Hi, I've got a new one for you. A customer runs vacuum and hot/cold test chambers on its own floor, and its own technicians repair them. They want a ball screw linear module that works inside the chamber, about 200 a year. It moves a 5 kg fixture, centred and level, over 500 mm and presses it against a contact plate with up to 400 N, in line with the travel at the height of the load face. A full stroke may take 40 seconds, and it should step in 0.02 mm or finer. The chambers pump down to high vacuum and run from −30 to +70 °C, so no pockets of trapped air.

It has to drop onto their existing chamber plates. Those have two rows of M4 threads 47 mm apart, 13 to a row at 50 mm pitch, and the stage bolts down from above. There's 175 mm free beyond the first pair of holes and 50 mm beyond the last, 70 mm of width and 70 mm of height. Their fixtures bolt on with eight M4 screws, on 70 x 50 and 44 x 50 mm rectangles, plus two 4 mm dowels 50 mm apart across the travel. Keep it under 8.5 kg so one person can lift it in.

They stock vacuum steppers with the NEMA 17 face, so it must take those. Driver and 24 V supply stay outside, with one cable to the stage. A technician should be able to change the motor, or whatever senses the ends of travel, with hand keys, no soldering, and the stage still bolted down; there's room for a key from the sides. If the controller loses its place and runs the motor into the end, nothing should break. And people lean on things when they load a chamber, so anything standing up near the edge should take 100 N sideways from a hand.

# The design

**Getting 400 N from a small motor**

The push sets the drive. A 39 mm stepper with the NEMA 17 face should give about 0.2 N m at 500 rpm and hold 0.3 N m. I allow 0.02 N m for drag and 90% for the screw. With a 2 mm lead the thrust is 2π × 0.18 × 0.9 / 0.002 = 509 N. A 4 mm lead gives half that, 254 N, and misses. A 1 mm lead pushes harder but needs 60 s for the stroke. At 2 mm, 500 rpm is 16.7 mm/s, so 500 mm takes 30 s, and a full step of 1.8° moves 0.01 mm.

The worst steady axial load is a stalled motor against an end stop: 2π × 0.3 × 0.9 / 0.002 = 848 N. I size the load path for that.

The screw is 12 mm, about 10.8 mm at the root. Taken as pinned over 610 mm, it buckles at π² × 200,000 × 668 / 610² = 3.5 kN, four times the stall load. The motor sits in line with it. Beside the screw, a 39 mm motor and a 60 mm body would not fit in 70 mm.

**One wide rail, because of the hole rows**

My first thought is two narrow rails with the screw low between them. Beside a 22 mm nut, though, the rails would stand about 20 mm from the centreline, on top of the chamber plate's screws at 23.5 mm. One 24 mm wide miniature rail down the middle leaves both rows open from above. The screw then runs over the rail, 37.5 mm above the underside, and the load face comes at 59 mm.

The fixture pattern needs a table over 70 mm long, so two 44 mm guide blocks fit end to end under an 88 mm table and add no length. The 400 N acts 21.5 mm above the screw, which makes 8.6 N m. Two blocks 44 mm apart take that as 195 N up and down. One block would carry it as a moment over a 31 mm body.

The length follows. The retainer and the end support are 618 mm apart and the moving parts take 93 mm, which leaves 525 mm between hard stops. The switches trip about 505 mm apart, 3 mm before the home stop and 17 mm before the far one.

**Heat and cold**

An aluminium base would be lighter. Against a 620 mm steel rail over 50 K it changes length by 620 × 12.5e-6 × 50 = 0.39 mm more, and the bolted pair bows or slips. Grade 420 stainless expands much like the rail, screw and bearings, so the base, housing, plate, support and carriage are all 420.

The screw can also be hotter than the base. At 50 K over 641 mm it grows 0.34 mm. If both ends were fixed, the force would be 105 MPa × 92 mm² = 9.6 kN, far above the buckling load. So only the motor end is fixed, in a matched pair of 8 x 22 x 7 angular contact bearings, back to back. The far end has a 606 bearing that slides in the support, with at least 1.5 mm of plain bore either way. I order it with 13 to 20 µm radial clearance, because the press on the journal can take 8 µm.

The pair has 50 N of preload. Above roughly 2.8 times that, 140 N, one bearing carries all the thrust. More preload would stiffen it, but the drag comes out of the motor's torque.

**Trapped air**

The chamber plate shuts the base from below. Cap and button-head screws in blind or covered holes are therefore bored through, with a groove under the head. Shallow grooves vent the dowels and the motor screws' counterbores. The lead channel breathes through a riser and a small hole in the housing's side. Bearings are open, with PFPE vacuum grease.

**What a technician can reach**

The motor's threads are in its own face, so its screws must come from the screw's side. In a one-piece housing the lower two would be buried under the floor of the coupling's window. I use a separate 6 mm motor plate: the motor is screwed to it on the bench, a spigot centres it in the housing, and four M3 screws hold it from behind. They also clear a 42 mm motor. The bellows coupling is rated 1.5 N m. Its screw-side clamp is reached through the open window, its motor-side clamp through a hole in the housing's side.

Nothing electrical moves, so there is no cable chain. One harness lies in channels under the base, held by seven straps. It ends in two Micro-D sockets at the motor end, one for the chamber cable and one for the motor, and in a small socket under each switch. Each switch has a short tail with a plug that goes in from above. Changing one takes two screws and a pull.

**Making 200 a year**

At this volume I mill from bar; castings would need the same fits cut afterwards. The base is roughed on both sides, stress relieved, finished and ground, so the rail, housing and support share one plane. The window corners are 4.2 mm in radius, to suit a cutter that reaches the floor. Bearing seat and shoulder are cut in one set-up, as are the carriage's block seat, datum lip and nut face. Collars are turned and ground parallel. Brackets and straps are laser-cut 304 sheet. Rail, screw, bearings, coupling, motor and switches are bought.

Assembly runs upward: harness, dowels, rail and blocks; then switches, the housing with its bearings, and the carriage. The screw slides through the carriage into the pair, and the nut centres itself before it is tightened. The locknut goes on through the motor plate's register, against a 3 mm key in the screw's far end. The end support is tightened with the carriage beside it. The motor-side clamp is tightened after the motor is in place, so the bellows keeps its free length. Changing the screw or guide is a bench job.

**Against the brief**

- Stroke 500 mm: met, 505 mm between switches.
- 40 s: met by calculation, 30 s at 500 rpm.
- Step 0.02 mm: met, 0.01 mm. There is no encoder, so lost steps go unseen until the next homing.
- 5 kg, centred and level: met; the weight is 25 N a block, and blocks of this size are rated in kilonewtons. There is no brake. Upright, about 6 kg would turn the screw with 0.017 N m against an assumed 0.02 N m of drag, too close to rely on.
- 400 N: to be tested. The drive gives 509 N on paper, but motor torque in a hot vacuum, grease drag at −30 °C and the guide, bearing and nut ratings need confirming.
- Room: met. With the motor leads, 125.5 mm beyond the first holes and 24 mm beyond the last; 64.2 mm wide over the heads of the switch brackets' screws, which reach 34.2 mm from the centreline; 59 mm high.
- Mass under 8.5 kg: met on an estimate of about 7.4 kg, to be confirmed on the scales.
- Chamber plate, fixture and NEMA 17 faces: met. The base has two rows of 13 holes, 47 mm apart at 50 mm pitch; the table has M4 threads on 70 x 50 and 44 x 50 mm and 4 mm dowel holes 50 mm apart; the motor plate has a 22 mm pilot bore and four holes on a 31 mm square.
- One cable, with driver and supply outside: met; it carries eight conductors.
- Vacuum and −30 to +70 °C: vent paths and expansion are dealt with, provided that the 26 mounting screws, which don't come with the stage, are vented too and that the fixture leaves the counterbores in the load face open; outgassing and motor heating are to be tested. The customer has yet to confirm both conditions. If a fixture covers the counterbores, the load face needs vent grooves, which aren't in the model yet.
- Motor and switch changes in place: met, with hand keys and plugs, if the stocked motors and switches have their plugs fitted beforehand. The key to a switch's screws passes under the ball screw with 0.7 mm to spare. A new switch should trip within 0.3 mm of its partner; otherwise the striker needs resetting, at the far switch, where the bracket leaves the striker's screws in reach.
- Running into the end: to be tested. The spinning screw adds a knock to the stall load that I haven't counted. Before release it must be worked out from the inertia of screw and rotor, and the stop faces, bearings, nut and support screws checked at the total. The far stop is a full ring of 92 mm², but the force also tips the support, whose two M5 screws share 848 × 27.5 / 5.5 = 4.2 kN. At home the carriage's foot meets only 0.7 mm of the retainer's lower edge, about 37 MPa at 848 N.
- 100 N from a hand: met by calculation for the brackets and the end support, not met for the switch levers. A bare switch lever would bend: 100 N across its 0.3 x 3.4 mm strip, 17 mm from the pivot, gives 1,700 N mm / 0.58 mm³ = 2,900 MPa. So each bracket's wall stands 1.6 mm above the lever's crown, and a hand at the edge meets the wall first. A bent foot on the base's top wouldn't carry it. With three holes in line, 2.28 mm sheet reaches 2,240 N mm / 9.2 mm³ = 243 MPa under a wall of only 26 mm, and the minimum yield of 304 is about 205 MPa. The bracket is therefore a flat plate, 30 mm wide and 2.5 mm thick, on the base's side. Pushed inward at the top, it bends over the base's edge at 3,530 N mm / 31.3 mm³ = 113 MPa; pushed outward, it bends at its screws at 4,000 N mm / 24.2 mm³ = 165 MPa, and each of the two M3 screws pulls about 490 N, or 107 MPa round its vent bore; even soft 316 yields at about 205 MPa. The end support puts only 100 × 38.5 / 53 = 73 N on one M5 screw. The striker's screw heads pass 0.85 mm inside the wall. A finger put down between the ball screw and a switch can still bend a lever, and that means a new switch. To close this, each switch must give way to a sensor without a lever; an inner guard as high as the lever's crown would stand in the striker's way.

The switches' trip heights also need confirming with the supplier. The striker adjusts 0.9 mm either way to allow for them.

design.py (build123d, millimetres) builds the pieces and their assembly, and ends with product, the parts list, where each made piece names the folder of its shop programs. Its other words: bodies: what moves as one, the first standing still; joins: how the copies of a body hold; joints: a tree, each at 0 in the pose drawn; stops: copies that meet at the end of a range; couples: gears, screws, belts and cables; followers: pushed along until they touch; cables: drawn only; order: each copy with the way it comes from, and how far; show: about six seconds of the product at work; carries: the load of its use; yearly: how many are made in a year; spec: the ratings, loads, sizes and flows of such a product; drives: what moves each axis; tools: tool points with their payload; unit: two parts of one bought reducer or screw. Part 1 of 2:

FILE: design.py
"""Vacuum ball screw linear module: 64 mm wide, 500 mm stroke, 12 x 2 screw over one wide miniature rail.

X runs along the screw from the motor end of the base, Z up from the base's underside. The limit switches are on the -Y side.
"""
from math import acos, cos, pi, radians, sin, tan

from build123d import *


# ---- Standard sizes
PITCH = {2: 0.4, 2.5: 0.45, 3: 0.5, 4: 0.7, 5: 0.8}
CLEAR = {2.5: 2.9, 3: 3.4, 4: 4.5, 5: 5.5}
CAP_HEAD = {2: (3.8, 1.5), 2.5: (4.5, 2), 3: (5.5, 2.5), 4: (7, 3), 5: (8.5, 4)}  # ISO 4762: head, key
DRILL_POINT = 140
EDGE = 0.3  # chamfer on edges that a hand meets
LEAD_IN = 0.5  # chamfer at the mouths of seats
DOWEL_D, DOWEL_L, DOWEL_PROUD = 4, 12, 5  # ISO 2338 m6
DOWEL_PRESS, DOWEL_SLIP, DOWEL_DEPTH = 3.98, 4.02, 6  # reamed tight in the base, free in the housing
DOWEL_DRILL, DOWEL_DRILL_DEPTH = 3.8, 7
HEAD_VENT = 0.2  # depth of the groove under a vented screw's head
VENT_GROOVE_DEPTH = 0.5  # grooves that vent what a joint face would shut in

# ---- Base
WIDTH, BASE_L, BASE_T = 60, 695, 10
AXIS_H = 27.5  # screw above the base's top
AXIS_Z = BASE_T + AXIS_H
MOUNT_X, MOUNT_PITCH, MOUNT_COUNT, MOUNT_Y = 71, 50, 13, 23.5
MOUNT_CBORE, MOUNT_CBORE_DEPTH = 8.5, 6  # for ISO 4762 M4
SHOULDER_W, SHOULDER_H = 4, 2.5  # the rail's datum, along its +Y side
CHANNEL_X, CHANNEL_Y, CHANNEL_W, CHANNEL_DEPTH = 24, -15, 6, 4.5  # lead channel in the underside
WIRING_X, WIRING_W, WIRING_H, WIRING_R = (10, 30), 36, 8, 4.2  # wiring pocket in the underside
DOWEL_VENT_L = 24  # grooves in the underside, as wide as the channel
CLIP_X, CLIP_PITCH, CLIP_COUNT, CLIP_Y = 146, 100, 5, -8  # and one more under each switch's socket
CLIP_W, CLIP_T, CLIP_PLAY, CLIP_RECESS = 7, 0.91, 0.25, 2.8

# ---- Two Micro-D 9 sockets (MIL-DTL-83513) in the base's motor end
SOCKET_FLANGE, SOCKET_FLANGE_T, SHELL, SHELL_L = (19.9, 7.8), 2.4, (9.6, 5.6), 4.7
SOCKET_BACK, SOCKET_BACK_L = (10.16, 6.86), 5  # the standard's largest rear body
JACKPOST_PITCH, JACKPOST_L, JACKPOST_DEPTH, JACKPOST_THREAD = 14.35, 6, 5, 3.5
JACK_D, JACK_PITCH, JACK_DRILL, JACK_DRILL_DEPTH, JACKSCREW_L = 2.18, 25.4 / 56, 1.8, 6.5, 5  # 2-56 UNC
MAIN_SOCKET_Y, MOTOR_SOCKET_Y, SOCKET_Z = -11, 11, 4.4
SOCKET_SLOT_W = 10.5  # open to the underside and as deep as the wiring pocket, so that the harness is laid in whole

# ---- Wide miniature guide, size 24 (LWLF24, SRS12WM)
RAIL_W, RAIL_H, RAIL_PITCH, RAIL_HOLES, RAIL_END = 24, 8, 40, 16, 10
RAIL_CBORE, RAIL_CBORE_DEPTH, RACE_Z, RACE_R = 8, 4.5, 5.6, 1.1
RAIL_X, RAIL_Z = MOUNT_X - RAIL_END, BASE_T
RAIL_L = (RAIL_HOLES - 1) * RAIL_PITCH + 2 * RAIL_END
BLOCK_W, BLOCK_L, BLOCK_BODY_L, BLOCK_H, GUIDE_H = 40, 44, 31, 11, 14
BLOCK_HOLES, BLOCK_THREAD, GUIDE_GAP = (15, 28), 3.5, 0.05
END_CAP_L, END_CAP_SCREW, END_CAP_CBORE_DEPTH, END_CAP_THREAD = (BLOCK_L - BLOCK_BODY_L) / 2, (16, -6), 2.1, 5
BLOCK_Z = RAIL_Z + GUIDE_H

# ---- Housing, from the base's end and top
HOUSING_L, HOUSING_H = 58, 47
HOLD_X, HOLD_Y, HOLD_CBORE = (17, 50), 22.5, 9.5
WINDOW_X, WINDOW_W, WINDOW_R = (10, 39), 33, 4.2  # the corners suit a cutter that reaches the floor
HOLD_SEAT, WINDOW_FLOOR = 33, 15.5
DOWEL_POINTS = [(7, -24), (51, 12)]
REGISTER_D, SHOULDER_BORE = 28, 19  # seat of the motor plate's spigot; bore of the bearings' shoulder
REGISTER_L = WINDOW_X[0] + 1  # runs on into the window, so that no fin stands at its round corners
ACCESS_D = CLEAR[5]  # way in from the back to the clamp screw on the motor's shaft
VENT_X, VENT_Z, VENT_D = 33, 9.5, 2
RISER_D, RISER_H = CLEAR[4], 12  # joins the lead channel to that vent
M3_DEPTH = 7.5  # blind M3 threads

# ---- Motor plate, centred on the screw and flush with the housing's top
PLATE_T, PLATE_H = 6, 2 * (HOUSING_H - AXIS_H)
PLATE_HOLES, PLATE_SPIGOT_D, PLATE_SPIGOT_L = (51, 26), REGISTER_D - 0.03, 2.5
MOTOR_SCREW_CBORE_DEPTH, PLATE_VENT_Y, PLATE_VENT_W = 2.3, 17, 4.4

# ---- Bearings: bore, outside, width, ball, count
FIXED_BEARING = (8, 22, 7, 3.97, 8)  # 708A angular contact
FLOATING_BEARING = (6, 17, 6, 3.18, 7)  # 606
MOTOR_BEARING = (5, 16, 5, 2.78, 7)  # 625
BEARING_SEAT_L = 17
BEARING_X = HOUSING_L - BEARING_SEAT_L
PAIR_L = 2 * FIXED_BEARING[2]

# ---- Bearing retainer
RETAINER_W, RETAINER_H, RETAINER_T, RETAINER_R, RETAINER_BORE = 38, 25, 6.4, 2.5, 17
RETAINER_HOLES, M3_CBORE, M3_CBORE_DEPTH = (30, 15), 6, 3.3
RETAINER_GAP = 0.6  # under the flange, so that the spigot clamps the outer rings whatever their width
RETAINER_X = HOUSING_L + RETAINER_GAP
SPIGOT_D, SPIGOT_L = FIXED_BEARING[1] - 0.05, RETAINER_X - BEARING_X - PAIR_L

# ---- Ball screw 12 x 2 and what sits on it
SCREW_D, LEAD, TURNS, BALL_CIRCLE, GROOVE_R = 12, 2, 313, 12.4, 0.8
COLLAR_D, COLLAR_L, COLLAR_BORE = 11.5, 5, 8.03
LOCKNUT_AF, LOCKNUT_L, LOCKNUT_PITCH = 14, 6.5, 1  # M8 x 1 bearing locknut
PAD_D, PAD_L, SET_SCREW_D, SET_SCREW_L = 2, 0.6, 2.5, 3
STUB_D, STUB_L, LOCK_THREAD_L, FAR_JOURNAL_L = 6, 9.5, 9.5, 8
JOURNAL_PLAY, FAR_JOURNAL_PRESS = 0.008, 0.008  # g5 slides into the pair, which the locknut clamps; m5 under the 606
KEY_AF, KEY_DEPTH = 3, 4.5  # hexagon socket in the far end, which holds the screw against the locknut's torque
E_CLIP = (5, 11, 0.7)  # DIN 6799: groove, outside, thickness
THREAD_X = BEARING_X + PAIR_L + COLLAR_L
THREAD_END = THREAD_X + TURNS * LEAD
LOCKNUT_X = BEARING_X - COLLAR_L - LOCKNUT_L
STUB_X = LOCKNUT_X - 1  # shoulder that the coupling stops on
NUT_D, NUT_FLANGE_D, NUT_FLANGE_T, NUT_BOSS_L = 22, 37, 9, 5
NUT_BODY_L, NUT_FLATS = 22, 26
NUT_CIRCLE, NUT_ANGLES, NUT_SIDE_ANGLES = 28, (45, 135, 225, 315), (0, 180)
DEFLECTORS, DEFLECTOR_SIZE, DEFLECTOR_FLOOR = [(-17, 90), (-11, 210), (-5, 330)], (8, 5), 7.5
COUPLING_D, COUPLING_L, HUB_L, CLAMP_Y, CLAMP_SEAT = 19, 27, 8, 6, 3

# ---- Stepper, 39 mm frame with the NEMA 17 pilot and holes
MOTOR_W, MOTOR_PILOT, MOTOR_HOLES, SHAFT_D, SHAFT_L = 39, 22, 31, 5, 20
FRONT_CAP_L, STACK_L, REAR_CAP_L, CAP_CORNER, STACK_CORNER = 9, 23, 12, 2.5, 4.3
MOTOR_L = FRONT_CAP_L + STACK_L + REAR_CAP_L
ROTOR_D, AIR_GAP, YOKE_D, POLES, POLE_W, COIL_T = 20, 0.15, 33, 8, 3, 2.4
MOTOR_CBORE_DEPTH, TIE_SCREW_L, REAR_BEARING_Z = 4, 35, 2 - MOTOR_L
MOTOR_X = -PLATE_T

# ---- End support
SUPPORT_T, SUPPORT_H, SUPPORT_KNEE, SUPPORT_SLOPE, SUPPORT_R = 11, 38.5, 18, 55, 3
SUPPORT_Y, SUPPORT_CBORE = 23, 9
SUPPORT_SEAT = 5
SUPPORT_FACE = 683
SUPPORT_X = SUPPORT_FACE + SUPPORT_T / 2
SUPPORT_TOP = WIDTH / 2 - (SUPPORT_H - SUPPORT_KNEE) / tan(radians(SUPPORT_SLOPE))

# ---- Carriage, from its middle and the blocks' tops
CARRIAGE_X = 420
TABLE_L, TABLE_T, CARRIAGE_H = 88, 8, 35
WAIST_X, WAIST_W, WAIST_R = (-38, 35), 36, 0.8
FOOT_W, FOOT_H, LIP_H = 44, 2, 1.5
LIP_PLAY = 0.5  # on the side away from the datum
LOAD_X, LOAD_Y, LOAD_DOWEL = (-35, -22, 22, 35), 25, 4
NUT_Z = AXIS_Z - BLOCK_Z
NUT_SEAT_D, NUT_SEAT_L, SCREW_WAY_D = NUT_D + 0.4, 23.5, 14  # the nut centres itself on the screw before it is tightened
BLOCK_CBORE_DEPTH = 8
NUT_X = CARRIAGE_X + WAIST_X[1]
STRIKER_L, STRIKER_H, STRIKER_T, STRIKER_Z, STRIKER_HOLES = 38, 7, 9.5, 19.5, 10  # its screws' heads pass inside the switch brackets
STRIKER_SLOT = 4.8  # upright slots set the switches' travel by 0.9 either way
RAMP_H, RAMP_ANGLE, RAMP_R = 5, 40, 3
RAMP_L = RAMP_H / tan(radians(RAMP_ANGLE))
CARRIAGE_THREAD = 8

# ---- Limit switches and their brackets, from the base's top and -Y edge
SWITCH_X = (106.5, 640)
BRACKET_X, BRACKET_H, BRACKET_DROP, BRACKET_T, BRACKET_R = (-11, 19), 35, 9.5, 2.5, 2.5  # a flat plate on the base's side, higher than the lever's crown
SIGHT_D, SIGHT_Z = 6, 11
SIDE_HOLES, SIDE_DROP = 14, 5  # the bracket's M3 screws, clear of the mounting holes
DROP_Y = 6.9
CLIP_SPAN = CLIP_Y + WIDTH / 2 - DROP_Y
TWIN_D, TWIN_L, TWIN_FLANGE_W, TWIN_FLANGE_T, TWIN_HOLE = 4.8, 7, 5.8, 1.6, 5  # two-way socket under a switch, and its hole
NOSE_D, NOSE_FLAT, NOSE_IN, GRIP, GRIP_Z = 3, 1.1, 3.5, (5, 4, 4), 0.4  # its plug, keyed by a flat; the grip's height over the socket
SWITCH_Z, SWITCH_HOLES = 20, 9.5
SWITCH_SCREW_L, PLAIN_WASHER, SPRING_WASHER = 10, (6, 0.6), (4.4, 0.5)
SWITCH_L, SWITCH_T, SWITCH_BELOW, SWITCH_ABOVE = 19.8, 6.4, 2.9, 7.3  # subminiature case with a simulated roller lever (SS-01GL13 type)
TERMINAL_X, TERMINAL_L, TERMINAL_T = 8, 3.3, 0.5
PIVOT, CROWN, CROWN_R, LEVER_W, LEVER_T, PLUNGER_X = (8.3, 8), (-8.3, 12.1), 1.3, 3.4, 0.3, 2.5
LEVER_SWING = 13  # the crown's top is 13.4 over the holes when free, trips at 10.7 and may go 1.2 further
SWITCH_Y = -WIDTH / 2 + SWITCH_T / 2
WIRE_D, WIRE_PITCH, WIRE_BEND = 1, 1.27, 3.2  # AWG 26 in PTFE

# ---- Travel from the drawn place to the hard stops, and what the drive gives
TRAVEL = (RETAINER_X + RETAINER_T - (CARRIAGE_X - TABLE_L / 2), SUPPORT_FACE - (NUT_X + NUT_FLANGE_T + NUT_BOSS_L))
RUNNING_NM, HOLDING_NM, DRAG_NM, RPM, EFFICIENCY, PAYLOAD_KG = 0.2, 0.3, 0.02, 500, 0.9, 5
NEWTONS_PER_NM = 2000 * pi * EFFICIENCY / LEAD

# ---- Hole patterns
MOUNT_POINTS = [(MOUNT_X + i * MOUNT_PITCH, s * MOUNT_Y) for s in (-1, 1) for i in range(MOUNT_COUNT)]
RAIL_POINTS = [(MOUNT_X + i * RAIL_PITCH, 0) for i in range(RAIL_HOLES)]
HOLD_POINTS = [(x, s * HOLD_Y) for x in HOLD_X for s in (-1, 1)]
SUPPORT_POINTS = [(SUPPORT_X, s * SUPPORT_Y) for s in (-1, 1)]
DROP_POINTS = [(x, DROP_Y - WIDTH / 2) for x in SWITCH_X]
SIDE_POINTS = [(s * SIDE_HOLES / 2, -SIDE_DROP) for s in (-1, 1)]
CLIP_POINTS = [(x, CLIP_Y) for x in (SWITCH_X[0], *(CLIP_X + i * CLIP_PITCH for i in range(CLIP_COUNT)), SWITCH_X[1])]
RISER_POINT = (VENT_X, CHANNEL_Y)
BLOCK_CENTRES = (-BLOCK_L / 2, BLOCK_L / 2)
LOAD_POINTS = [(x, s * LOAD_Y) for s in (-1, 1) for x in LOAD_X]
LOAD_DOWEL_POINTS = [(0, s * LOAD_Y) for s in (-1, 1)]


def corners(a, b):
    return [(i * a / 2, j * b / 2) for i, j in ((-1, -1), (1, -1), (1, 1), (-1, 1))]


def on_circle(diameter, angles):
    return [(diameter / 2 * cos(radians(a)), diameter / 2 * sin(radians(a))) for a in angles]


BLOCK_POINTS = [(c + x, y) for c in BLOCK_CENTRES for x, y in corners(*BLOCK_HOLES)]
RETAINER_POINTS = corners(*RETAINER_HOLES)
MOTOR_POINTS = corners(MOTOR_HOLES, MOTOR_HOLES)
PLATE_POINTS = corners(*PLATE_HOLES)
NUT_POINTS, NUT_SIDE_POINTS = on_circle(NUT_CIRCLE, NUT_ANGLES), on_circle(NUT_CIRCLE, NUT_SIDE_ANGLES)
STRIKER_POINTS = [(s * STRIKER_HOLES / 2, 0) for s in (-1, 1)]
JACKPOST_POINTS = [(s * JACKPOST_PITCH / 2, 0) for s in (-1, 1)]
SWITCH_POINTS = [(s * SWITCH_HOLES / 2, 0) for s in (-1, 1)]
# The coupling's clamp screws: one faces the window, the other the hole in the housing's back
SCREW_CLAMP_X, MOTOR_CLAMP_X = STUB_X - HUB_L / 2, STUB_X - COUPLING_L + HUB_L / 2

UP = (Align.CENTER, Align.CENTER, Align.MIN)
DOWN = (Align.CENTER, Align.CENTER, Align.MAX)


def facing_far(x, z=AXIS_Z, y=0):
    """A face across the screw that looks away from the motor."""
    return Plane((x, y, z), x_dir=(0, 1, 0), z_dir=(1, 0, 0))


def facing_motor(x, z=AXIS_Z, y=0):
    return Plane((x, y, z), x_dir=(0, -1, 0), z_dir=(-1, 0, 0))


def facing_front(x, y, z):
    """A face that looks toward the switches' side."""
    return Plane((x, y, z), x_dir=(1, 0, 0), z_dir=(0, -1, 0))


def facing_back(x, y, z):
    return Plane((x, y, z), x_dir=(-1, 0, 0), z_dir=(0, 1, 0))


def facing_down(x, y, z):
    return Plane((x, y, z), x_dir=(1, 0, 0), z_dir=(0, 0, -1))


def lead_in(d, size=LEAD_IN):
    """The cone that chamfers the mouth of a hole of diameter d."""
    return Solid.make_cone(d / 2 - size, d / 2 + size, 2 * size, Plane.XY.offset(-2 * size))


def pilot_depth(size, thread):
    """A blind tapped hole is drilled three pitches past its thread."""
    return thread + 3 * PITCH[size]


def blind_hole(d, depth, drill, drill_depth):
    """A tapped or reamed hole, and below it the end of the hole that was drilled first."""
    r = drill / 2
    outline = [(0, 0), (d / 2, 0), (d / 2, -depth), (r, -depth), (r, -drill_depth), (0, -drill_depth - r / tan(radians(DRILL_POINT / 2)))]
    return Solid.revolve(Face(Wire.make_polygon([(x, 0, z) for x, z in outline])), 360, Axis.Z)


def blind_thread(size, thread):
    return blind_hole(size, thread, size - PITCH[size], pilot_depth(size, thread))


# ======== Made pieces


def make_base():
    with BuildPart() as base:
        with BuildSketch():
            Rectangle(BASE_L, WIDTH, align=(Align.MIN, Align.CENTER))
        extrude(amount=BASE_T)
        chamfer(base.edges().group_by(Axis.Z)[-1] + base.edges().group_by(Axis.Z)[0], EDGE)
        # The rail lies on the ground top, against this shoulder
        with Locations((RAIL_X, RAIL_W / 2, BASE_T)):
            Box(RAIL_L, SHOULDER_W, SHOULDER_H, align=Align.MIN)
        # Wiring pocket, and a slot from it to each Micro-D socket
        with BuildSketch():
            with Locations((sum(WIRING_X) / 2, 0)):
                RectangleRounded(WIRING_X[1] - WIRING_X[0], WIRING_W, WIRING_R)
            with Locations((0, MAIN_SOCKET_Y), (0, MOTOR_SOCKET_Y)):
                Rectangle(sum(WIRING_X) / 2, SOCKET_SLOT_W, align=(Align.MIN, Align.CENTER))
        extrude(amount=WIRING_H, mode=Mode.SUBTRACT)
        with Locations(facing_motor(0, SOCKET_Z, MAIN_SOCKET_Y), facing_motor(0, SOCKET_Z, MOTOR_SOCKET_Y)):
            with Locations(*JACKPOST_POINTS):
                add(blind_hole(JACK_D, JACKPOST_DEPTH, JACK_DRILL, JACK_DRILL_DEPTH), mode=Mode.SUBTRACT)
        # Threads of the switch brackets, in the -Y side
        with Locations(*[facing_front(x, -WIDTH / 2, BASE_T) for x in SWITCH_X]):
            with Locations(*SIDE_POINTS):
                add(blind_thread(3, M3_DEPTH), mode=Mode.SUBTRACT)
        # Lead channel with a branch to each switch, and the clips' recesses
        with BuildSketch():
            with Locations(((CHANNEL_X + SWITCH_X[1]) / 2, CHANNEL_Y)):
                SlotCenterToCenter(SWITCH_X[1] - CHANNEL_X, CHANNEL_W)
            with Locations(*[(x, (y + CHANNEL_Y) / 2) for x, y in DROP_POINTS]):
                SlotCenterToCenter(CHANNEL_Y - DROP_POINTS[0][1], CHANNEL_W, rotation=90)
        extrude(amount=CHANNEL_DEPTH, mode=Mode.SUBTRACT)
        with BuildSketch():
            with Locations(*[(x, y - CLIP_SPAN / 2) for x, y in CLIP_POINTS]):
                SlotCenterToCenter(CLIP_SPAN, CLIP_W + 2 * CLIP_PLAY, rotation=90)
        extrude(amount=CLIP_RECESS, mode=Mode.SUBTRACT)
        # The bed shuts the holes from below: the screws in them are vented, and a groove vents each dowel
        with BuildSketch():
            with Locations(*[(x - DOWEL_VENT_L / 2, y) for x, y in DOWEL_POINTS]):
                SlotCenterToCenter(DOWEL_VENT_L, CHANNEL_W)
        extrude(amount=VENT_GROOVE_DEPTH, mode=Mode.SUBTRACT)
        with Locations((0, 0, BASE_T)):
            with Locations(*MOUNT_POINTS):
                CounterBoreHole(CLEAR[4] / 2, MOUNT_CBORE / 2, MOUNT_CBORE_DEPTH)
            for points, d in ((RAIL_POINTS, 4), (HOLD_POINTS + SUPPORT_POINTS, 5), (CLIP_POINTS, 3),
                              (DOWEL_POINTS, DOWEL_PRESS), ([RISER_POINT], RISER_D), (DROP_POINTS, TWIN_HOLE)):
                with Locations(*points):
                    Hole(d / 2)
            with Locations(*DOWEL_POINTS):
                add(lead_in(DOWEL_PRESS, EDGE), mode=Mode.SUBTRACT)
    return base.part


def make_housing():
    with BuildPart() as housing:
        with BuildSketch():
            Rectangle(HOUSING_L, WIDTH, align=(Align.MIN, Align.CENTER))
        extrude(amount=HOUSING_H)
        chamfer(housing.edges().group_by(Axis.Z)[-1].sort_by(Axis.X)[1:], EDGE)
        # Coupling window and hold-down screws
        with BuildSketch(Plane.XY.offset(WINDOW_FLOOR)):
            with Locations((sum(WINDOW_X) / 2, 0)):
                RectangleRounded(WINDOW_X[1] - WINDOW_X[0], WINDOW_W, WINDOW_R)
        extrude(amount=HOUSING_H, mode=Mode.SUBTRACT)
        with Locations(*[(x, y, HOUSING_H) for x, y in HOLD_POINTS]):
            CounterBoreHole(CLEAR[5] / 2, HOLD_CBORE / 2, HOUSING_H - HOLD_SEAT)
        # Seat of the 708A bearing pair, H7, and the retainer's threads
        with Locations(facing_far(HOUSING_L, AXIS_H)):
            Cylinder(FIXED_BEARING[1] / 2, BEARING_SEAT_L, align=DOWN, mode=Mode.SUBTRACT)
            Cylinder(SHOULDER_BORE / 2, HOUSING_L, align=DOWN, mode=Mode.SUBTRACT)
            add(lead_in(FIXED_BEARING[1], EDGE), mode=Mode.SUBTRACT)
            with Locations(*RETAINER_POINTS):
                add(blind_thread(3, M3_DEPTH), mode=Mode.SUBTRACT)
        # Register of the motor plate, H7, and its threads
        with Locations(facing_motor(0, AXIS_H)):
            Cylinder(REGISTER_D / 2, REGISTER_L, align=DOWN, mode=Mode.SUBTRACT)
            add(lead_in(REGISTER_D, EDGE), mode=Mode.SUBTRACT)
            with Locations(*PLATE_POINTS):
                add(blind_thread(3, M3_DEPTH), mode=Mode.SUBTRACT)
        with Locations(facing_back(MOTOR_CLAMP_X, WIDTH / 2, AXIS_H - CLAMP_Y)):
            Cylinder(ACCESS_D / 2, WIDTH / 2, align=DOWN, mode=Mode.SUBTRACT)
        # Underside: dowel holes, and the riser that vents the lead channel through the front
        with Locations(*[facing_down(x, y, 0) for x, y in DOWEL_POINTS]):
            add(blind_hole(DOWEL_SLIP, DOWEL_DEPTH, DOWEL_DRILL, DOWEL_DRILL_DEPTH), mode=Mode.SUBTRACT)
            add(lead_in(DOWEL_SLIP, EDGE), mode=Mode.SUBTRACT)
        with Locations(RISER_POINT):
            Cylinder(RISER_D / 2, RISER_H, align=UP, mode=Mode.SUBTRACT)
        with Locations(facing_front(VENT_X, -WIDTH / 2, VENT_Z)):
            Cylinder(VENT_D / 2, WIDTH / 2 + CHANNEL_Y, align=DOWN, mode=Mode.SUBTRACT)
    return housing.part


def make_motor_plate():
    """Z runs from the housing's face to the motor's, Y up. The motor is screwed to it first, from the spigot's side."""
    with BuildPart() as plate:
        with BuildSketch():
            Rectangle(WIDTH, PLATE_H)
        extrude(amount=PLATE_T)
        Cylinder(PLATE_SPIGOT_D / 2, PLATE_SPIGOT_L, align=DOWN)
        # NEMA 17 face: 22 pilot, H7, and clearance holes for M3 on a 31 square
        Hole(MOTOR_PILOT / 2)
        chamfer(plate.edges().group_by(Axis.Z)[-1] + plate.edges().group_by(Axis.Z)[0], EDGE)
        with Locations(*[facing_down(x, y, 0) for x, y in MOTOR_POINTS]):
            CounterBoreHole(CLEAR[3] / 2, M3_CBORE / 2, MOTOR_SCREW_CBORE_DEPTH)
        with Locations(*[(x, y, PLATE_T) for x, y in PLATE_POINTS]):
            CounterBoreHole(CLEAR[3] / 2, M3_CBORE / 2, M3_CBORE_DEPTH)
        # Two grooves vent the motor screws' counterbores at the lower edge
        with BuildSketch():
            with Locations(*[(s * PLATE_VENT_Y, (MOTOR_HOLES - PLATE_H) / 2) for s in (-1, 1)]):
                SlotCenterToCenter(PLATE_H, PLATE_VENT_W, rotation=90)
        extrude(amount=VENT_GROOVE_DEPTH, mode=Mode.SUBTRACT)
    return plate.part


def make_bearing_retainer():
    """Z is the screw's axis, from the flange's underside."""
    with BuildPart() as retainer:
        with BuildSketch():
            RectangleRounded(RETAINER_W, RETAINER_H, RETAINER_R)
        extrude(amount=RETAINER_T)
        Cylinder(SPIGOT_D / 2, SPIGOT_L, align=DOWN)
        Hole(RETAINER_BORE / 2)
        chamfer(retainer.edges().group_by(Axis.Z)[-1] + retainer.edges().group_by(Axis.Z)[0], EDGE)
        with Locations(*[(x, y, RETAINER_T) for x, y in RETAINER_POINTS]):
            CounterBoreHole(CLEAR[3] / 2, M3_CBORE / 2, M3_CBORE_DEPTH)
    return retainer.part


def make_end_support():
    with BuildPart() as support:
        with BuildSketch(Plane.YZ) as outline:
            half = [(WIDTH / 2, 0), (WIDTH / 2, SUPPORT_KNEE), (SUPPORT_TOP, SUPPORT_H)]
            Polygon(*half, *[(-y, z) for y, z in reversed(half)], align=None)
            fillet(outline.vertices().group_by(Axis.Y)[-1], SUPPORT_R)
        extrude(amount=SUPPORT_T / 2, both=True)
        # The 606 bearing slides in this bore, H7, as the screw warms
        with Locations(facing_motor(-SUPPORT_T / 2, AXIS_H), facing_far(SUPPORT_T / 2, AXIS_H)):
            Cylinder(FLOATING_BEARING[1] / 2, SUPPORT_T, align=DOWN, mode=Mode.SUBTRACT)
            add(lead_in(FLOATING_BEARING[1]), mode=Mode.SUBTRACT)
        # The play round its two screws lets it line up with the ball screw
        with Locations((0, -SUPPORT_Y, SUPPORT_H), (0, SUPPORT_Y, SUPPORT_H)):
            CounterBoreHole(CLEAR[5] / 2, SUPPORT_CBORE / 2, SUPPORT_H - SUPPORT_SEAT)
    return support.part


def make_carriage():
    under_table = CARRIAGE_H - TABLE_T
    with BuildPart() as carriage:
        with BuildSketch(Plane.XY.offset(under_table)):
            Rectangle(TABLE_L, WIDTH)
        extrude(amount=TABLE_T)
        chamfer(carriage.edges().group_by(Axis.Z)[-1], EDGE)
        # Foot and waist; the nut's flange lies under the table's far end
        with BuildSketch(Plane.XY.offset(-LIP_H)):
            with Locations((-TABLE_L / 2, 0)):
                Rectangle(TABLE_L / 2 + WAIST_X[1], FOOT_W, align=(Align.MIN, Align.CENTER))
        extrude(amount=under_table + LIP_H)
        with Locations(*[(0, s * (WAIST_W + WIDTH) / 2, FOOT_H) for s in (-1, 1)]):
            Box(TABLE_L, WIDTH, under_table - FOOT_H, align=UP, mode=Mode.SUBTRACT)
        with BuildSketch(Plane.XZ):
            with Locations((WAIST_X[0], FOOT_H)):
                RectangleRounded(TABLE_L, under_table - FOOT_H, WAIST_R, align=(Align.MAX, Align.MIN))
        extrude(amount=WIDTH / 2, both=True, mode=Mode.SUBTRACT)
        # Seat of the two blocks; the +Y lip is their datum, on the side of the rail's
        with Locations((0, -LIP_PLAY / 2, 0)):
            Box(TABLE_L, BLOCK_W + LIP_PLAY, LIP_H, align=DOWN, mode=Mode.SUBTRACT)
        with Locations((0, 0, CARRIAGE_H)):
            with Locations(*BLOCK_POINTS):
                CounterBoreHole(CLEAR[3] / 2, M3_CBORE / 2, BLOCK_CBORE_DEPTH)
            # Load face: eight M4 and two reamed dowel holes
            with Locations(*LOAD_POINTS):
                Cylinder(4 / 2, TABLE_T, align=DOWN, mode=Mode.SUBTRACT)
            with Locations(*LOAD_DOWEL_POINTS):
                Cylinder(LOAD_DOWEL / 2, TABLE_T, align=DOWN, mode=Mode.SUBTRACT)
            with Locations(*LOAD_POINTS, *LOAD_DOWEL_POINTS):
                add(lead_in(LOAD_DOWEL, EDGE), mode=Mode.SUBTRACT)
        # Nut seat; the two side threads open into the block screws' holes
        with Locations(facing_far(WAIST_X[1], NUT_Z)):
            Cylinder(NUT_SEAT_D / 2, NUT_SEAT_L, align=DOWN, mode=Mode.SUBTRACT)
            Cylinder(SCREW_WAY_D / 2, TABLE_L, align=DOWN, mode=Mode.SUBTRACT)
            add(lead_in(NUT_SEAT_D, EDGE), mode=Mode.SUBTRACT)
            with Locations(*NUT_POINTS):
                add(blind_thread(3, CARRIAGE_THREAD), mode=Mode.SUBTRACT)
            with Locations(*NUT_SIDE_POINTS):
                Cylinder(3 / 2, WAIST_X[1] - max(BLOCK_POINTS)[0], align=DOWN, mode=Mode.SUBTRACT)
        with Locations(facing_front(0, -WAIST_W / 2, STRIKER_Z)):
            with Locations(*STRIKER_POINTS):
                add(blind_thread(3, CARRIAGE_THREAD), mode=Mode.SUBTRACT)
    return carriage.part


def make_striker():
    """Z runs out from the carriage's side; a ramp at each end presses a switch's lever down."""
    with BuildPart() as striker:
        with BuildSketch() as outline:
            half = [(STRIKER_L / 2 - RAMP_L, -STRIKER_H / 2), (STRIKER_L / 2, RAMP_H - STRIKER_H / 2), (STRIKER_L / 2, STRIKER_H / 2)]
            Polygon(*half, *[(-x, y) for x, y in reversed(half)], align=None)
            fillet(outline.vertices().group_by(Axis.Y)[0], RAMP_R)
            with Locations(*STRIKER_POINTS):
                SlotOverall(STRIKER_SLOT, CLEAR[3], rotation=90, mode=Mode.SUBTRACT)
        extrude(amount=STRIKER_T)
    return striker.part


def make_switch_bracket():
    """Z runs out from the base's side, Y up from the base's top."""
    with BuildPart() as bracket:
        with BuildSketch():
            with Locations((sum(BRACKET_X) / 2, (BRACKET_H - BRACKET_DROP) / 2)):
                RectangleRounded(BRACKET_X[1] - BRACKET_X[0], BRACKET_H + BRACKET_DROP, BRACKET_R)
            with Locations((0, SIGHT_Z)):
                Circle(SIGHT_D / 2, mode=Mode.SUBTRACT)
            with Locations(*[(x, SWITCH_Z) for x, _ in SWITCH_POINTS]):
                Circle(2 / 2, mode=Mode.SUBTRACT)
            with Locations(*SIDE_POINTS):
                Circle(CLEAR[3] / 2, mode=Mode.SUBTRACT)
        extrude(amount=BRACKET_T)
    return bracket.part


def make_cable_clip():
    with BuildPart() as clip:
        with BuildSketch():
            with Locations((0, -CLIP_SPAN / 2)):
                SlotCenterToCenter(CLIP_SPAN, CLIP_W, rotation=90)
            Circle(CLEAR[3] / 2, mode=Mode.SUBTRACT)
        extrude(amount=CLIP_T)
    return clip.part


def make_collar():
    with BuildPart() as collar:
        Cylinder(COLLAR_D / 2, COLLAR_L, align=UP)
        Hole(COLLAR_BORE / 2)
        chamfer(collar.edges().filter_by(GeomType.CIRCLE), EDGE)
    return collar.part


# ======== Bought pieces


def make_rail():
    with BuildPart() as rail:
        with BuildSketch(Plane.YZ) as section:
            Rectangle(RAIL_W, RAIL_H, align=(Align.CENTER, Align.MIN))
            chamfer(section.vertices(), EDGE)
            with Locations((-RAIL_W / 2, RACE_Z), (RAIL_W / 2, RACE_Z)):
                Circle(RACE_R, mode=Mode.SUBTRACT)
        extrude(amount=RAIL_L)
        with Locations(*[(x - RAIL_X, y, RAIL_H) for x, y in RAIL_POINTS]):
            CounterBoreHole(CLEAR[4] / 2, RAIL_CBORE / 2, RAIL_CBORE_DEPTH)
    return rail.part


def rail_way(gap):
    """The section that a block leaves free round the rail; its ball rows stand in the raceways."""
    with BuildSketch() as way:
        with Locations((0, RAIL_H - GUIDE_H + gap)):
            Rectangle(RAIL_W + 2 * gap, RAIL_H, align=(Align.CENTER, Align.MAX))
        with Locations((-RAIL_W / 2, RACE_Z - GUIDE_H), (RAIL_W / 2, RACE_Z - GUIDE_H)):
            Circle(RACE_R - gap, mode=Mode.SUBTRACT)
    return way.sketch


def make_guide_block():
    """From the middle of its top face."""
    with BuildPart() as block:
        with BuildSketch(Plane.YZ):
            Rectangle(BLOCK_W, 3, align=(Align.CENTER, Align.MAX))
            Rectangle(BLOCK_W - 0.4, BLOCK_H, align=(Align.CENTER, Align.MAX))
            Rectangle(18, 0.6, mode=Mode.SUBTRACT)
            add(rail_way(GUIDE_GAP), mode=Mode.SUBTRACT)
            with Locations(*[(s * (END_CAP_SCREW[0] + 0.5), RACE_Z - GUIDE_H - 0.5) for s in (-1, 1)]):
                Circle(RACE_R, mode=Mode.SUBTRACT)  # ball returns
        extrude(amount=BLOCK_BODY_L / 2, both=True)
        with Locations(*corners(*BLOCK_HOLES)):
            Cylinder(3 / 2, BLOCK_THREAD, align=DOWN, mode=Mode.SUBTRACT)
        with Locations(facing_far(BLOCK_BODY_L / 2, END_CAP_SCREW[1]), facing_motor(-BLOCK_BODY_L / 2, END_CAP_SCREW[1])):
            with Locations((-END_CAP_SCREW[0], 0), (END_CAP_SCREW[0], 0)):
                Cylinder(2 / 2, END_CAP_THREAD, align=DOWN, mode=Mode.SUBTRACT)
    return block.part


def make_end_cap():
    """Z runs out from the block's end, Y up from its top."""
    with BuildPart() as cap:
        with BuildSketch() as section:
            with Locations((0, -0.4)):
                Rectangle(BLOCK_W - 0.4, BLOCK_H - 0.4, align=(Align.CENTER, Align.MAX))
            chamfer(section.vertices().group_by(Axis.Y)[-1], LEAD_IN)
            add(rail_way(0.2), mode=Mode.SUBTRACT)
        extrude(amount=END_CAP_L)
        with Locations(*[(s * END_CAP_SCREW[0], END_CAP_SCREW[1], END_CAP_L) for s in (-1, 1)]):
            CounterBoreHole(1.1, 2.1, END_CAP_CBORE_DEPTH)
    return cap.part


def make_ball_screw():
    """Z from the thread's motor end. Right-hand, one start; bought with its ends machined."""
    with BuildPart() as groove:
        with BuildLine():
            Helix(LEAD, LEAD, BALL_CIRCLE / 2)
        with BuildSketch(Plane.XZ):
            with Locations((BALL_CIRCLE / 2, 0)):
                Circle(GROOVE_R)
        sweep(is_frenet=True)
    with BuildPart() as one_lead:
        Cylinder(SCREW_D / 2, LEAD, align=UP)
        with Locations(*[(0, 0, k * LEAD) for k in (-1, 0, 1)]):
            add(groove.part, mode=Mode.SUBTRACT)
    first, last = one_lead.faces().filter_by(GeomType.PLANE).sort_by(Axis.Z)
    flanks = one_lead.faces().filter_by(GeomType.PLANE, reverse=True)
    thread = Shell([first, *[Pos(0, 0, k * LEAD) * f for k in range(TURNS) for f in flanks], Pos(0, 0, (TURNS - 1) * LEAD) * last])
    with BuildPart() as screw:
        with BuildSketch(Plane.XZ):
            # Driven end: 708A journal, M8 x 1, coupling stub
            r, stub, z, c = FIXED_BEARING[0] / 2, STUB_D / 2, STUB_X - THREAD_X, LEAD_IN
            Polygon((0, z + LOCK_THREAD_L), (0, z - STUB_L), (stub - c, z - STUB_L), (stub, z - STUB_L + c), (stub, z), (r - c, z), (r, z + c),
                    (r, z + LOCK_THREAD_L), align=None)
            Rectangle(r - JOURNAL_PLAY / 2, -z - LOCK_THREAD_L, align=(Align.MIN, Align.MAX))
            # Far end: 606 journal and the clip's groove
            r, z0 = (FLOATING_BEARING[0] + FAR_JOURNAL_PRESS) / 2, TURNS * LEAD
            z1, z2, z3 = z0 + FLOATING_BEARING[2], z0 + FLOATING_BEARING[2] + E_CLIP[2] + 0.05, z0 + FAR_JOURNAL_L
            Polygon((0, z0), (r, z0), (r, z1), (E_CLIP[0] / 2, z1), (E_CLIP[0] / 2, z2), (r, z2), (r, z3 - EDGE), (r - EDGE, z3), (0, z3), align=None)
        revolve(axis=Axis.Z)
        with BuildSketch(Plane.XY.offset(z3)):
            RegularPolygon(KEY_AF / 2, 6, major_radius=False)
        extrude(amount=-KEY_DEPTH, mode=Mode.SUBTRACT)
        add(Solid(thread), clean=False)
    return screw.part


def deflector_seat(z, angle):
    return Rot(0, 0, angle) * facing_far(DEFLECTOR_FLOOR, z).location


def make_ball_nut():
    """Z from the flange's seat; the body points to -Z."""
    with BuildPart() as nut:
        with BuildSketch():
            Circle(NUT_FLANGE_D / 2)
            Rectangle(NUT_FLANGE_D + 1, NUT_FLATS, mode=Mode.INTERSECT)
        extrude(amount=NUT_FLANGE_T)
        Cylinder(NUT_D / 2 - 0.01, NUT_BODY_L, align=DOWN)
        Cylinder(NUT_D / 2, NUT_FLANGE_T + NUT_BOSS_L, align=UP)
        chamfer(nut.edges().group_by(Axis.Z)[0] + nut.edges().group_by(Axis.Z)[-1], LEAD_IN)
        Hole(SCREW_D / 2 + 0.1)
        with Locations((0, 0, NUT_FLANGE_T + NUT_BOSS_L)):
            Cylinder(8.5, 0.6, align=DOWN, mode=Mode.SUBTRACT)  # wiper recess
        with Locations(*NUT_POINTS, *NUT_SIDE_POINTS):
            Hole(CLEAR[3] / 2)
        with BuildSketch(*[Plane(deflector_seat(*d)) for d in DEFLECTORS]):
            SlotOverall(*DEFLECTOR_SIZE)
        extrude(amount=NUT_D / 2 - DEFLECTOR_FLOOR, mode=Mode.SUBTRACT)
    return nut.part


def make_deflector():
    with BuildPart() as deflector:
        with BuildSketch():
            SlotOverall(*DEFLECTOR_SIZE)
        extrude(amount=2.6)
        with Locations(Rot(0, 90, 0)):
            Cylinder(GROOVE_R, DEFLECTOR_SIZE[0] - 3, mode=Mode.SUBTRACT)  # ball return
    return deflector.part


def make_outer_ring(bore, outside, width, ball, count, angular=False):
    """An angular contact ring has its back on Z 0, and its other shoulder cut away."""
    middle = (bore + outside) / 4
    with BuildPart() as ring:
        with BuildSketch(Plane.XZ) as section:
            with Locations((outside / 2, 0)):
                Rectangle(outside / 2 - middle - 0.33 * ball, width, align=(Align.MAX, Align.MIN))
            chamfer(section.vertices().group_by(Axis.X)[-1], EDGE)
            with Locations((middle, width / 2)):
                Circle(ball / 2 + 0.03, mode=Mode.SUBTRACT)
                if angular:
                    Rectangle(ball - 0.2, width, align=(Align.CENTER, Align.MIN), mode=Mode.SUBTRACT)
        revolve(axis=Axis.Z)
    return ring.part


def make_inner_ring(bore, outside, width, ball, count):
    """With its balls and cage."""
    middle = (bore + outside) / 4
    with BuildPart() as ring:
        with BuildSketch(Plane.XZ):
            with Locations((bore / 2, 0)):
                Rectangle(middle - bore / 2 - 0.33 * ball, width, align=(Align.MIN, Align.MIN))
            with Locations((middle, width / 2)):
                Rectangle(0.3 * ball, 0.3 * ball)
        revolve(axis=Axis.Z)
        with Locations((0, 0, width / 2)):
            with PolarLocations(middle, count, start_angle=180 / count):
                Sphere(ball / 2, rotation=(0, 90, 0))
    return ring.part


def make_locknut():
    with BuildPart() as locknut:
        with BuildSketch():
            RegularPolygon(LOCKNUT_AF / 2, 6, major_radius=False)
        extrude(amount=LOCKNUT_L)
        # Both faces are chamfered at 30 degrees down to the flats
        rim, drop = LOCKNUT_AF / 2 - EDGE, 2 * tan(radians(30))
        with BuildSketch(Plane.XZ):
            Polygon((0, 0), (rim, 0), (rim + 2, drop), (rim + 2, LOCKNUT_L - drop), (rim, LOCKNUT_L), (0, LOCKNUT_L), align=None)
        revolve(axis=Axis.Z, mode=Mode.INTERSECT)
        Hole(FIXED_BEARING[0] / 2)
        with Locations(facing_back(0, 0, LOCKNUT_L / 2)):
            Cylinder(SET_SCREW_D / 2, LOCKNUT_AF, align=UP, mode=Mode.SUBTRACT)
    return locknut.part


def make_lock_pad():
    """It comes captive in the locknut, under the set screw."""
    with BuildPart() as pad:
        Cylinder(PAD_D / 2, PAD_L, align=UP)
    return pad.part


def make_coupling():
    """Z from the motor's end. Two slit clamp hubs and a bellows."""
    r, wall, folds = COUPLING_D / 2, 0.3, 4
    step = (COUPLING_L - 2 * HUB_L) / (2 * folds + 1)
    with BuildPart() as coupling:
        for z, bore, turn in ((0, SHAFT_D, -90), (COUPLING_L - HUB_L, STUB_D, 0)):
            with BuildSketch(Plane.XY.offset(z)):
                Circle(r)
                Circle(bore / 2, mode=Mode.SUBTRACT)
                Rectangle(r, 0.8, rotation=turn, align=(Align.MIN, Align.CENTER), mode=Mode.SUBTRACT)
            extrude(amount=HUB_L)
            with Locations(Rot(0, 0, turn) * facing_back(CLAMP_Y, 0, z + HUB_L / 2).location):
                Cylinder(2.5 / 2, r, align=DOWN, mode=Mode.SUBTRACT)
                Cylinder(2.7 / 2, r, align=UP, mode=Mode.SUBTRACT)
                with Locations((0, 0, CLAMP_SEAT)):
                    Cylinder(2.5, r, align=UP, mode=Mode.SUBTRACT)
        with BuildSketch(Plane.XZ):
            with Locations((r - 3, HUB_L)):
                Rectangle(1, COUPLING_L - 2 * HUB_L, align=(Align.MAX, Align.MIN))
            with Locations(*[(r - 4, HUB_L + (2 * k + 1.5) * step) for k in range(folds)]):
                Rectangle(3.5, step + wall, align=(Align.MIN, Align.CENTER))
                Rectangle(3.5 - wall, step - wall, align=(Align.MIN, Align.CENTER), mode=Mode.SUBTRACT)
        revolve(axis=Axis.Z)
    return coupling.part


def motor_section(corner, hole=CLEAR[3]):
    with BuildSketch() as section:
        Rectangle(MOTOR_W, MOTOR_W)
        chamfer(section.vertices(), corner)
        with Locations(*MOTOR_POINTS):
            Circle(hole / 2, mode=Mode.SUBTRACT)
    return section.sketch


def make_motor_front_cap():
    """All of the motor's pieces have Z along its shaft, from the mounting face. Tie screws and mounting screws share its four M3 threads."""
    with BuildPart() as cap:
        extrude(motor_section(CAP_CORNER, 3), amount=-FRONT_CAP_L)
        Cylinder(MOTOR_PILOT / 2 - 0.015, 2, align=UP)
        chamfer(cap.edges().group_by(Axis.Z)[-1], EDGE)
        Hole(6.7)
        Cylinder(MOTOR_BEARING[1] / 2, FRONT_CAP_L, align=DOWN, mode=Mode.SUBTRACT)
        with Locations((0, 0, -MOTOR_BEARING[2])):
            Cylinder(YOKE_D / 2, FRONT_CAP_L, align=DOWN, mode=Mode.SUBTRACT)
    return cap.part


def make_motor_stator():
    bore = ROTOR_D / 2 + AIR_GAP
    with BuildPart() as stator:
        with BuildSketch(Plane.XY.offset(-FRONT_CAP_L)):
            add(motor_section(STACK_CORNER))
            Circle(YOKE_D / 2, mode=Mode.SUBTRACT)
            Circle(bore + 1.2)
            with PolarLocations((bore + YOKE_D / 2 + 1) / 2, POLES):
                Rectangle(YOKE_D / 2 + 1 - bore, POLE_W)
            with PolarLocations(bore, POLES, start_angle=180 / POLES):
                Rectangle(4, 2, mode=Mode.SUBTRACT)
            Circle(bore, mode=Mode.SUBTRACT)
        extrude(amount=-STACK_L)
    return stator.part


def make_motor_winding():
    """Eight coils and the ring that connects them."""
    inner, outer, middle = ROTOR_D / 2 + 1.6, YOKE_D / 2 - 1.1, -FRONT_CAP_L - STACK_L / 2
    with BuildPart() as winding:
        with BuildSketch(*[Plane(Rot(0, 0, 360 * k / POLES) * facing_far(inner, middle).location) for k in range(POLES)]):
            RectangleRounded(POLE_W + 2 * COIL_T, STACK_L + 2 * COIL_T, COIL_T)
            Rectangle(POLE_W, STACK_L, mode=Mode.SUBTRACT)
        extrude(amount=outer - inner)
        with BuildSketch(Plane.XY.offset(middle - STACK_L / 2 - COIL_T + 0.5)):
            Circle(outer - 0.5)
            Circle(inner + 0.7, mode=Mode.SUBTRACT)
        extrude(amount=-1.5)
    return winding.part


def make_motor_rear_cap():
    with BuildPart() as cap:
        with BuildSketch(Plane.XY.offset(-MOTOR_L)):
            add(motor_section(CAP_CORNER))
        extrude(amount=REAR_CAP_L)
        with Locations((0, MOTOR_W / 2 - 1.5, -MOTOR_L)):
            Box(7, 4.4, 4, align=UP)  # lead outlet
        Hole(4)  # pumping hole
        with Locations((0, 0, REAR_BEARING_Z)):
            Cylinder(MOTOR_BEARING[1] / 2, REAR_CAP_L, align=UP, mode=Mode.SUBTRACT)
            Cylinder(6.7, 0.5, align=DOWN, mode=Mode.SUBTRACT)
        with Locations((0, 0, REAR_BEARING_Z + MOTOR_BEARING[2])):
            Cylinder(YOKE_D / 2, REAR_CAP_L, align=UP, mode=Mode.SUBTRACT)
        with Locations(*[(x, y, -MOTOR_L) for x, y in MOTOR_POINTS]):
            Cylinder(M3_CBORE / 2, MOTOR_CBORE_DEPTH, align=UP, mode=Mode.SUBTRACT)
    return cap.part


def make_motor_rotor():
    """Shaft, two pole cups and the magnet between them."""
    middle = -FRONT_CAP_L - STACK_L / 2
    with BuildPart() as rotor:
        with Locations((0, 0, REAR_BEARING_Z)):
            Cylinder(SHAFT_D / 2, SHAFT_L - REAR_BEARING_Z, align=UP)
        chamfer(rotor.edges().group_by(Axis.Z)[-1], LEAD_IN)
        with Locations((0, 0, -MOTOR_BEARING[2])):
            Cylinder(3.7, -REAR_BEARING_Z - 2 * MOTOR_BEARING[2], align=DOWN)
        with Locations((0, 0, middle)):
            Cylinder(ROTOR_D / 2 - 1.5, 2)
        with Locations((0, 0, middle - 6), (0, 0, middle + 6)):
            Cylinder(ROTOR_D / 2, 10)
    return rotor.part


def make_limit_switch():
    """From the middle between its two holes."""
    with BuildPart() as switch:
        with Locations((0, 0, -SWITCH_BELOW)):
            Box(SWITCH_L, SWITCH_T, SWITCH_BELOW + SWITCH_ABOVE, align=UP)
            with Locations((-TERMINAL_X, 0), (0, 0), (TERMINAL_X, 0)):
                Box(TERMINAL_T, 3.2, TERMINAL_L, align=DOWN)  # NC, NO and COM lugs
        with Locations(*[(PIVOT[0], s * (SWITCH_T + LEVER_W + 0.1) / 4, SWITCH_ABOVE) for s in (-1, 1)]):
            Box(3.2, (SWITCH_T - LEVER_W - 0.1) / 2, 1.6, align=UP)
        with Locations(facing_front(PIVOT[0], 0, PIVOT[1])):
            Hole(0.55)
        with Locations((PLUNGER_X, 0, SWITCH_ABOVE)):
            Cylinder(1.3, 2.5, align=DOWN, mode=Mode.SUBTRACT)
        with Locations(facing_front(0, 0, 0)):
            with Locations(*SWITCH_POINTS):
                Hole(2.35 / 2)
    return switch.part


def make_switch_lever():
    """A strip with a half-round crown at its tip; with its pivot pin and plunger."""
    heel = (CROWN[0] + CROWN_R - LEVER_T / 2, CROWN[1])
    rise = (heel[1] - PIVOT[1]) / (PIVOT[0] - heel[0])
    with BuildPart() as lever:
        with BuildSketch(Plane.XZ):
            with Locations(CROWN):
                Circle(CROWN_R)
                Circle(CROWN_R - LEVER_T, mode=Mode.SUBTRACT)
                Rectangle(2 * CROWN_R, CROWN_R, align=(Align.CENTER, Align.MAX), mode=Mode.SUBTRACT)
            with BuildLine():
                Line(PIVOT, heel)
            trace(line_width=LEVER_T)
        extrude(amount=LEVER_W / 2, both=True)
        with Locations(facing_front(PIVOT[0], 0, PIVOT[1])):
            Cylinder(0.5, SWITCH_T)
        with Locations((PLUNGER_X, 0, PIVOT[1] + rise * (PIVOT[0] - PLUNGER_X))):
            Cylinder(0.7, 2.8, align=DOWN)
    return lever.part


def nose_shape():
    """The outline of a switch plug's nose, which keys it."""
    with BuildSketch() as shape:
        Circle(NOSE_D / 2)
        with Locations((0, NOSE_FLAT)):
            Rectangle(NOSE_D, NOSE_D, align=(Align.CENTER, Align.MIN), mode=Mode.SUBTRACT)
    return shape.sketch


def make_switch_socket():
    """Z up from its underside. The leads leave its flange toward +Y; the flange keys it in the channel's branch, over a clip."""
    with BuildPart() as socket:
        with BuildSketch():
            Circle(TWIN_FLANGE_W / 2)
            Rectangle(TWIN_FLANGE_W, TWIN_FLANGE_W / 2, align=(Align.CENTER, Align.MIN))
        extrude(amount=TWIN_FLANGE_T)
        Cylinder(TWIN_D / 2, TWIN_L, align=UP)
        chamfer(socket.edges().group_by(Axis.Z)[-1], EDGE)
        with BuildSketch(Plane.XY.offset(TWIN_L)):
            add(nose_shape())
        extrude(amount=-NOSE_IN, mode=Mode.SUBTRACT)
    return socket.part


def make_switch_plug():
    """Z up from its socket's mouth."""
    with BuildPart() as plug:
        with BuildSketch(Plane.XY.offset(-NOSE_IN)):
            add(nose_shape())
        extrude(amount=NOSE_IN + GRIP_Z)
        chamfer(plug.edges().group_by(Axis.Z)[0], EDGE)
        with BuildSketch(Plane.XY.offset(GRIP_Z)):
            RectangleRounded(*GRIP[:2], 1)
        extrude(amount=GRIP[2])
    return plug.part


def d_shape(inset):
    """The shell's outline, which keys the plug."""
    with BuildSketch() as shape:
        Trapezoid(SHELL[0] - 2 * inset, SHELL[1] - 2 * inset, 80)
        fillet(shape.vertices(), 1.5 - inset)
    return shape.sketch


def connector_body():
    """Flange and potted back of a Micro-D 9; Z toward its mate."""
    with BuildPart() as body:
        with BuildSketch():
            RectangleRounded(*SOCKET_FLANGE, 1)
            with Locations(*JACKPOST_POINTS):
                Circle(1.17, mode=Mode.SUBTRACT)
        extrude(amount=SOCKET_FLANGE_T)
        with BuildSketch():
            RectangleRounded(*SOCKET_BACK, LEAD_IN)
        extrude(amount=-SOCKET_BACK_L)
    return body.part

def make_socket():
    with BuildPart() as socket:
        add(connector_body())
        with BuildSketch(Plane.XY.offset(SOCKET_FLANGE_T)):
            add(d_shape(0))
            add(d_shape(0.5), mode=Mode.SUBTRACT)
        extrude(amount=SHELL_L)
        with Locations(*[(k * WIRE_PITCH / 2, 0.55 if k % 2 else -0.55, SOCKET_FLANGE_T) for k in range(-4, 5)]):
            Cylinder(0.35, SOCKET_FLANGE_T, align=DOWN, mode=Mode.SUBTRACT)
    return socket.part


def make_motor_plug():
    with BuildPart() as plug:
        add(connector_body())
        with BuildSketch(Plane.XY.offset(SOCKET_FLANGE_T)):
            add(d_shape(0.55))
        extrude(amount=SHELL_L - 0.1)
    return plug.part


def make_jackpost():
    with BuildPart() as post:
        with BuildSketch():
            RegularPolygon(1.6, 6, major_radius=False, rotation=30)
        extrude(amount=SHELL_L)
        Cylinder(JACK_D / 2, JACKPOST_L, align=DOWN)
        Hole(0.25)  # vent
        with Locations((0, 0, SHELL_L)):
            Cylinder(JACK_D / 2, JACKPOST_THREAD, align=DOWN, mode=Mode.SUBTRACT)
    return post.part


def make_jackscrew():
    with BuildPart() as screw:
        Cylinder(JACK_D / 2, JACKSCREW_L, align=DOWN)
        Cylinder(1.75, JACK_D, align=UP)
        chamfer(screw.edges().group_by(Axis.Z)[0] + screw.edges().group_by(Axis.Z)[-1], 0.25)
        with BuildSketch(Plane.XY.offset(JACK_D)):
            RegularPolygon(25.4 / 32, 6, major_radius=False)  # for a 1/16 inch key
        extrude(amount=-1.2, mode=Mode.SUBTRACT)
        Hole(0.25)  # vent
    return screw.part


def make_switch_screw():
    """M2 button head with a captive spring washer and a large plain one, from the plain washer's underside."""
    washers = PLAIN_WASHER[1] + SPRING_WASHER[1]
    with BuildPart() as screw:
        Cylinder(1, SWITCH_SCREW_L - washers, align=DOWN)
        chamfer(screw.edges().group_by(Axis.Z)[0], 0.24)
        Cylinder(PLAIN_WASHER[0] / 2, PLAIN_WASHER[1], align=UP)
        Cylinder(SPRING_WASHER[0] / 2, washers, align=UP)
        Cylinder(1.75, washers + 1.3, align=UP)
        fillet(screw.edges().group_by(Axis.Z)[-1], 0.9)
        with BuildSketch(Plane.XY.offset(washers + 1.3)):
            RegularPolygon(0.65, 6, major_radius=False)
        extrude(amount=-0.9, mode=Mode.SUBTRACT)
    return screw.part


def make_cap_screw(d, length, vented=True):
    """ISO 4762. A bore vents the room past its tip, and a groove under its head the ring round its shank."""
    head, key = CAP_HEAD[d]
    with BuildPart() as screw:
        Cylinder(head / 2, d, align=UP)
        chamfer(screw.edges().group_by(Axis.Z)[-1], d / 10)
        Cylinder(d / 2, length, align=DOWN)
        chamfer(screw.edges().group_by(Axis.Z)[0], 0.12 * d)
        with BuildSketch(Plane.XY.offset(d)):
            RegularPolygon(key / 2, 6, major_radius=False)
        extrude(amount=-0.55 * d, mode=Mode.SUBTRACT)
        if vented:
            Hole(d / 8)
            with Locations((d / 2, 0)):
                Box(head, d / 5, HEAD_VENT, align=(Align.MIN, Align.CENTER, Align.MIN), mode=Mode.SUBTRACT)
    return screw.part


def make_button_screw(length):
    """ISO 7380 M3."""
    with BuildPart() as screw:
        with BuildSketch(Plane.XZ):
            with BuildLine():
                Polyline((1.3, 1.65), (0, 1.65), (0, -length), (1.15, -length), (1.5, 0.35 - length), (1.5, 0), (2.85, 0), (2.85, 0.25))
                RadiusArc((2.85, 0.25), (1.3, 1.65), -3)
            make_face()
        revolve(axis=Axis.Z)
        with BuildSketch(Plane.XY.offset(1.65)):
            RegularPolygon(1, 6, major_radius=False)
        extrude(amount=-1.1, mode=Mode.SUBTRACT)
        Hole(3 / 8)
        with Locations((3 / 2, 0)):
            Box(3, 3 / 5, HEAD_VENT, align=(Align.MIN, Align.CENTER, Align.MIN), mode=Mode.SUBTRACT)
    return screw.part


def make_set_screw():
    """ISO 4026 M2.5 x 3."""
    with BuildPart() as screw:
        Cylinder(SET_SCREW_D / 2, SET_SCREW_L, align=DOWN)
        chamfer(screw.edges().group_by(Axis.Z)[0], 0.3)
        with BuildSketch():
            RegularPolygon(0.65, 6, major_radius=False)
        extrude(amount=-1.2, mode=Mode.SUBTRACT)
    return screw.part


def make_dowel():
    with BuildPart() as dowel:
        Cylinder(DOWEL_D / 2, DOWEL_L, align=UP)
        chamfer(dowel.edges().filter_by(GeomType.CIRCLE), 0.4)
        Hole(DOWEL_D / 8)  # vent
    return dowel.part


def make_e_clip():
    groove, outside, thick = E_CLIP
    with BuildPart() as clip:
        with BuildSketch():
            Circle(outside / 2)
            Circle(groove / 2, mode=Mode.SUBTRACT)
            Rectangle(outside, 4.1, align=(Align.MIN, Align.CENTER), mode=Mode.SUBTRACT)
        extrude(amount=thick)
    return clip.part


# ======== Leads


def lead(finish, *points):
    """A PTFE lead on the frame: straight runs through the points, with a round bend at each."""
    points = [Vector(p) for p in points]
    ways = [(b - a).normalized() for a, b in zip(points, points[1:])]
    through = [(points[0], ways[0])]
    for corner, before, after in zip(points[1:], ways, ways[1:]):
        cut = WIRE_BEND * tan(acos(before.dot(after)) / 2)
        through += [(corner - before * cut, before), (corner + after * cut, after)]
    through.append((points[-1], ways[-1]))
    return {"d": WIRE_D, "finish": finish, "through": [["frame", list(p), list(way)] for p, way in through]}


PLUG_X = -2 * SOCKET_FLANGE_T - SHELL_L
LOWER_ROW, UPPER_ROW = SOCKET_Z - 0.6, SOCKET_Z + 0.6
TWIN_MOUTH = CLIP_RECESS + TWIN_L


def motor_lead(k, finish):
    """From the motor's outlet down behind it and forward under it to its plug."""
    y, rear, top = k * WIRE_PITCH, MOTOR_X - MOTOR_L, AXIS_Z + MOTOR_W / 2 - 2
    return lead(finish, (rear, y, top), (rear - 4, y, top), (rear - 4, MOTOR_SOCKET_Y + y, UPPER_ROW), (PLUG_X - SOCKET_BACK_L, MOTOR_SOCKET_Y + y, UPPER_ROW))


def motor_link(k, finish):
    """From the motor's socket round the wiring pocket to the main socket's upper row."""
    x, start, end = WIRING_X[0] + 2 * WIRE_BEND + k * WIRE_PITCH, MOTOR_SOCKET_Y + k * WIRE_PITCH, MAIN_SOCKET_Y - k * WIRE_PITCH
    return lead(finish, (SOCKET_BACK_L, start, UPPER_ROW), (x, start, UPPER_ROW), (x, end, UPPER_ROW), (SOCKET_BACK_L, end, UPPER_ROW))


def switch_tail(switch, side, finish):
    """From an outer lug down to the switch's own plug."""
    (x, y), lug = DROP_POINTS[switch], BASE_T + SWITCH_Z - SWITCH_BELOW - TERMINAL_L + 1
    pin, top = x + side * WIRE_PITCH / 2, TWIN_MOUTH + GRIP_Z + GRIP[2]
    return lead(finish, (x + side * (TERMINAL_X - TERMINAL_T / 2), SWITCH_Y, lug), (pin, SWITCH_Y, lug), (pin, y, top + 2), (pin, y, top))


def switch_link(switch, side, finish):
    """From a switch's socket along the channel to the main socket's lower row."""
    (x, y), lane = DROP_POINTS[switch], 2 * switch - 1 + side / 2
    pin, run, end = x + side * WIRE_PITCH / 2, CHANNEL_Y + lane * WIRE_PITCH, MAIN_SOCKET_Y + (lane - 0.5) * WIRE_PITCH
    points = [(pin, y + TWIN_FLANGE_W / 2), (pin, run), (WIRING_X[1] - WIRE_BEND, run), (WIRING_X[0] + WIRE_BEND, end), (SOCKET_BACK_L, end)]
    return lead(finish, *[(*p, LOWER_ROW) for p in points])


def at(plane, points=((0, 0),)):
    return [plane.location * Pos(x, y) for x, y in points]


def level(z):
    return Plane.XY.offset(z)


def copies(name, last, first=1):
    return [f"{name}-{n}" for n in range(first, last + 1)]


if __name__ == "__main__":
    on_screw = lambda x: facing_far(x).location
    motor, nut = on_screw(MOTOR_X), on_screw(NUT_X)
    block_ends = [face(CARRIAGE_X + c + s * BLOCK_BODY_L / 2, BLOCK_Z) for c in BLOCK_CENTRES for face, s in ((facing_motor, -1), (facing_far, 1))]
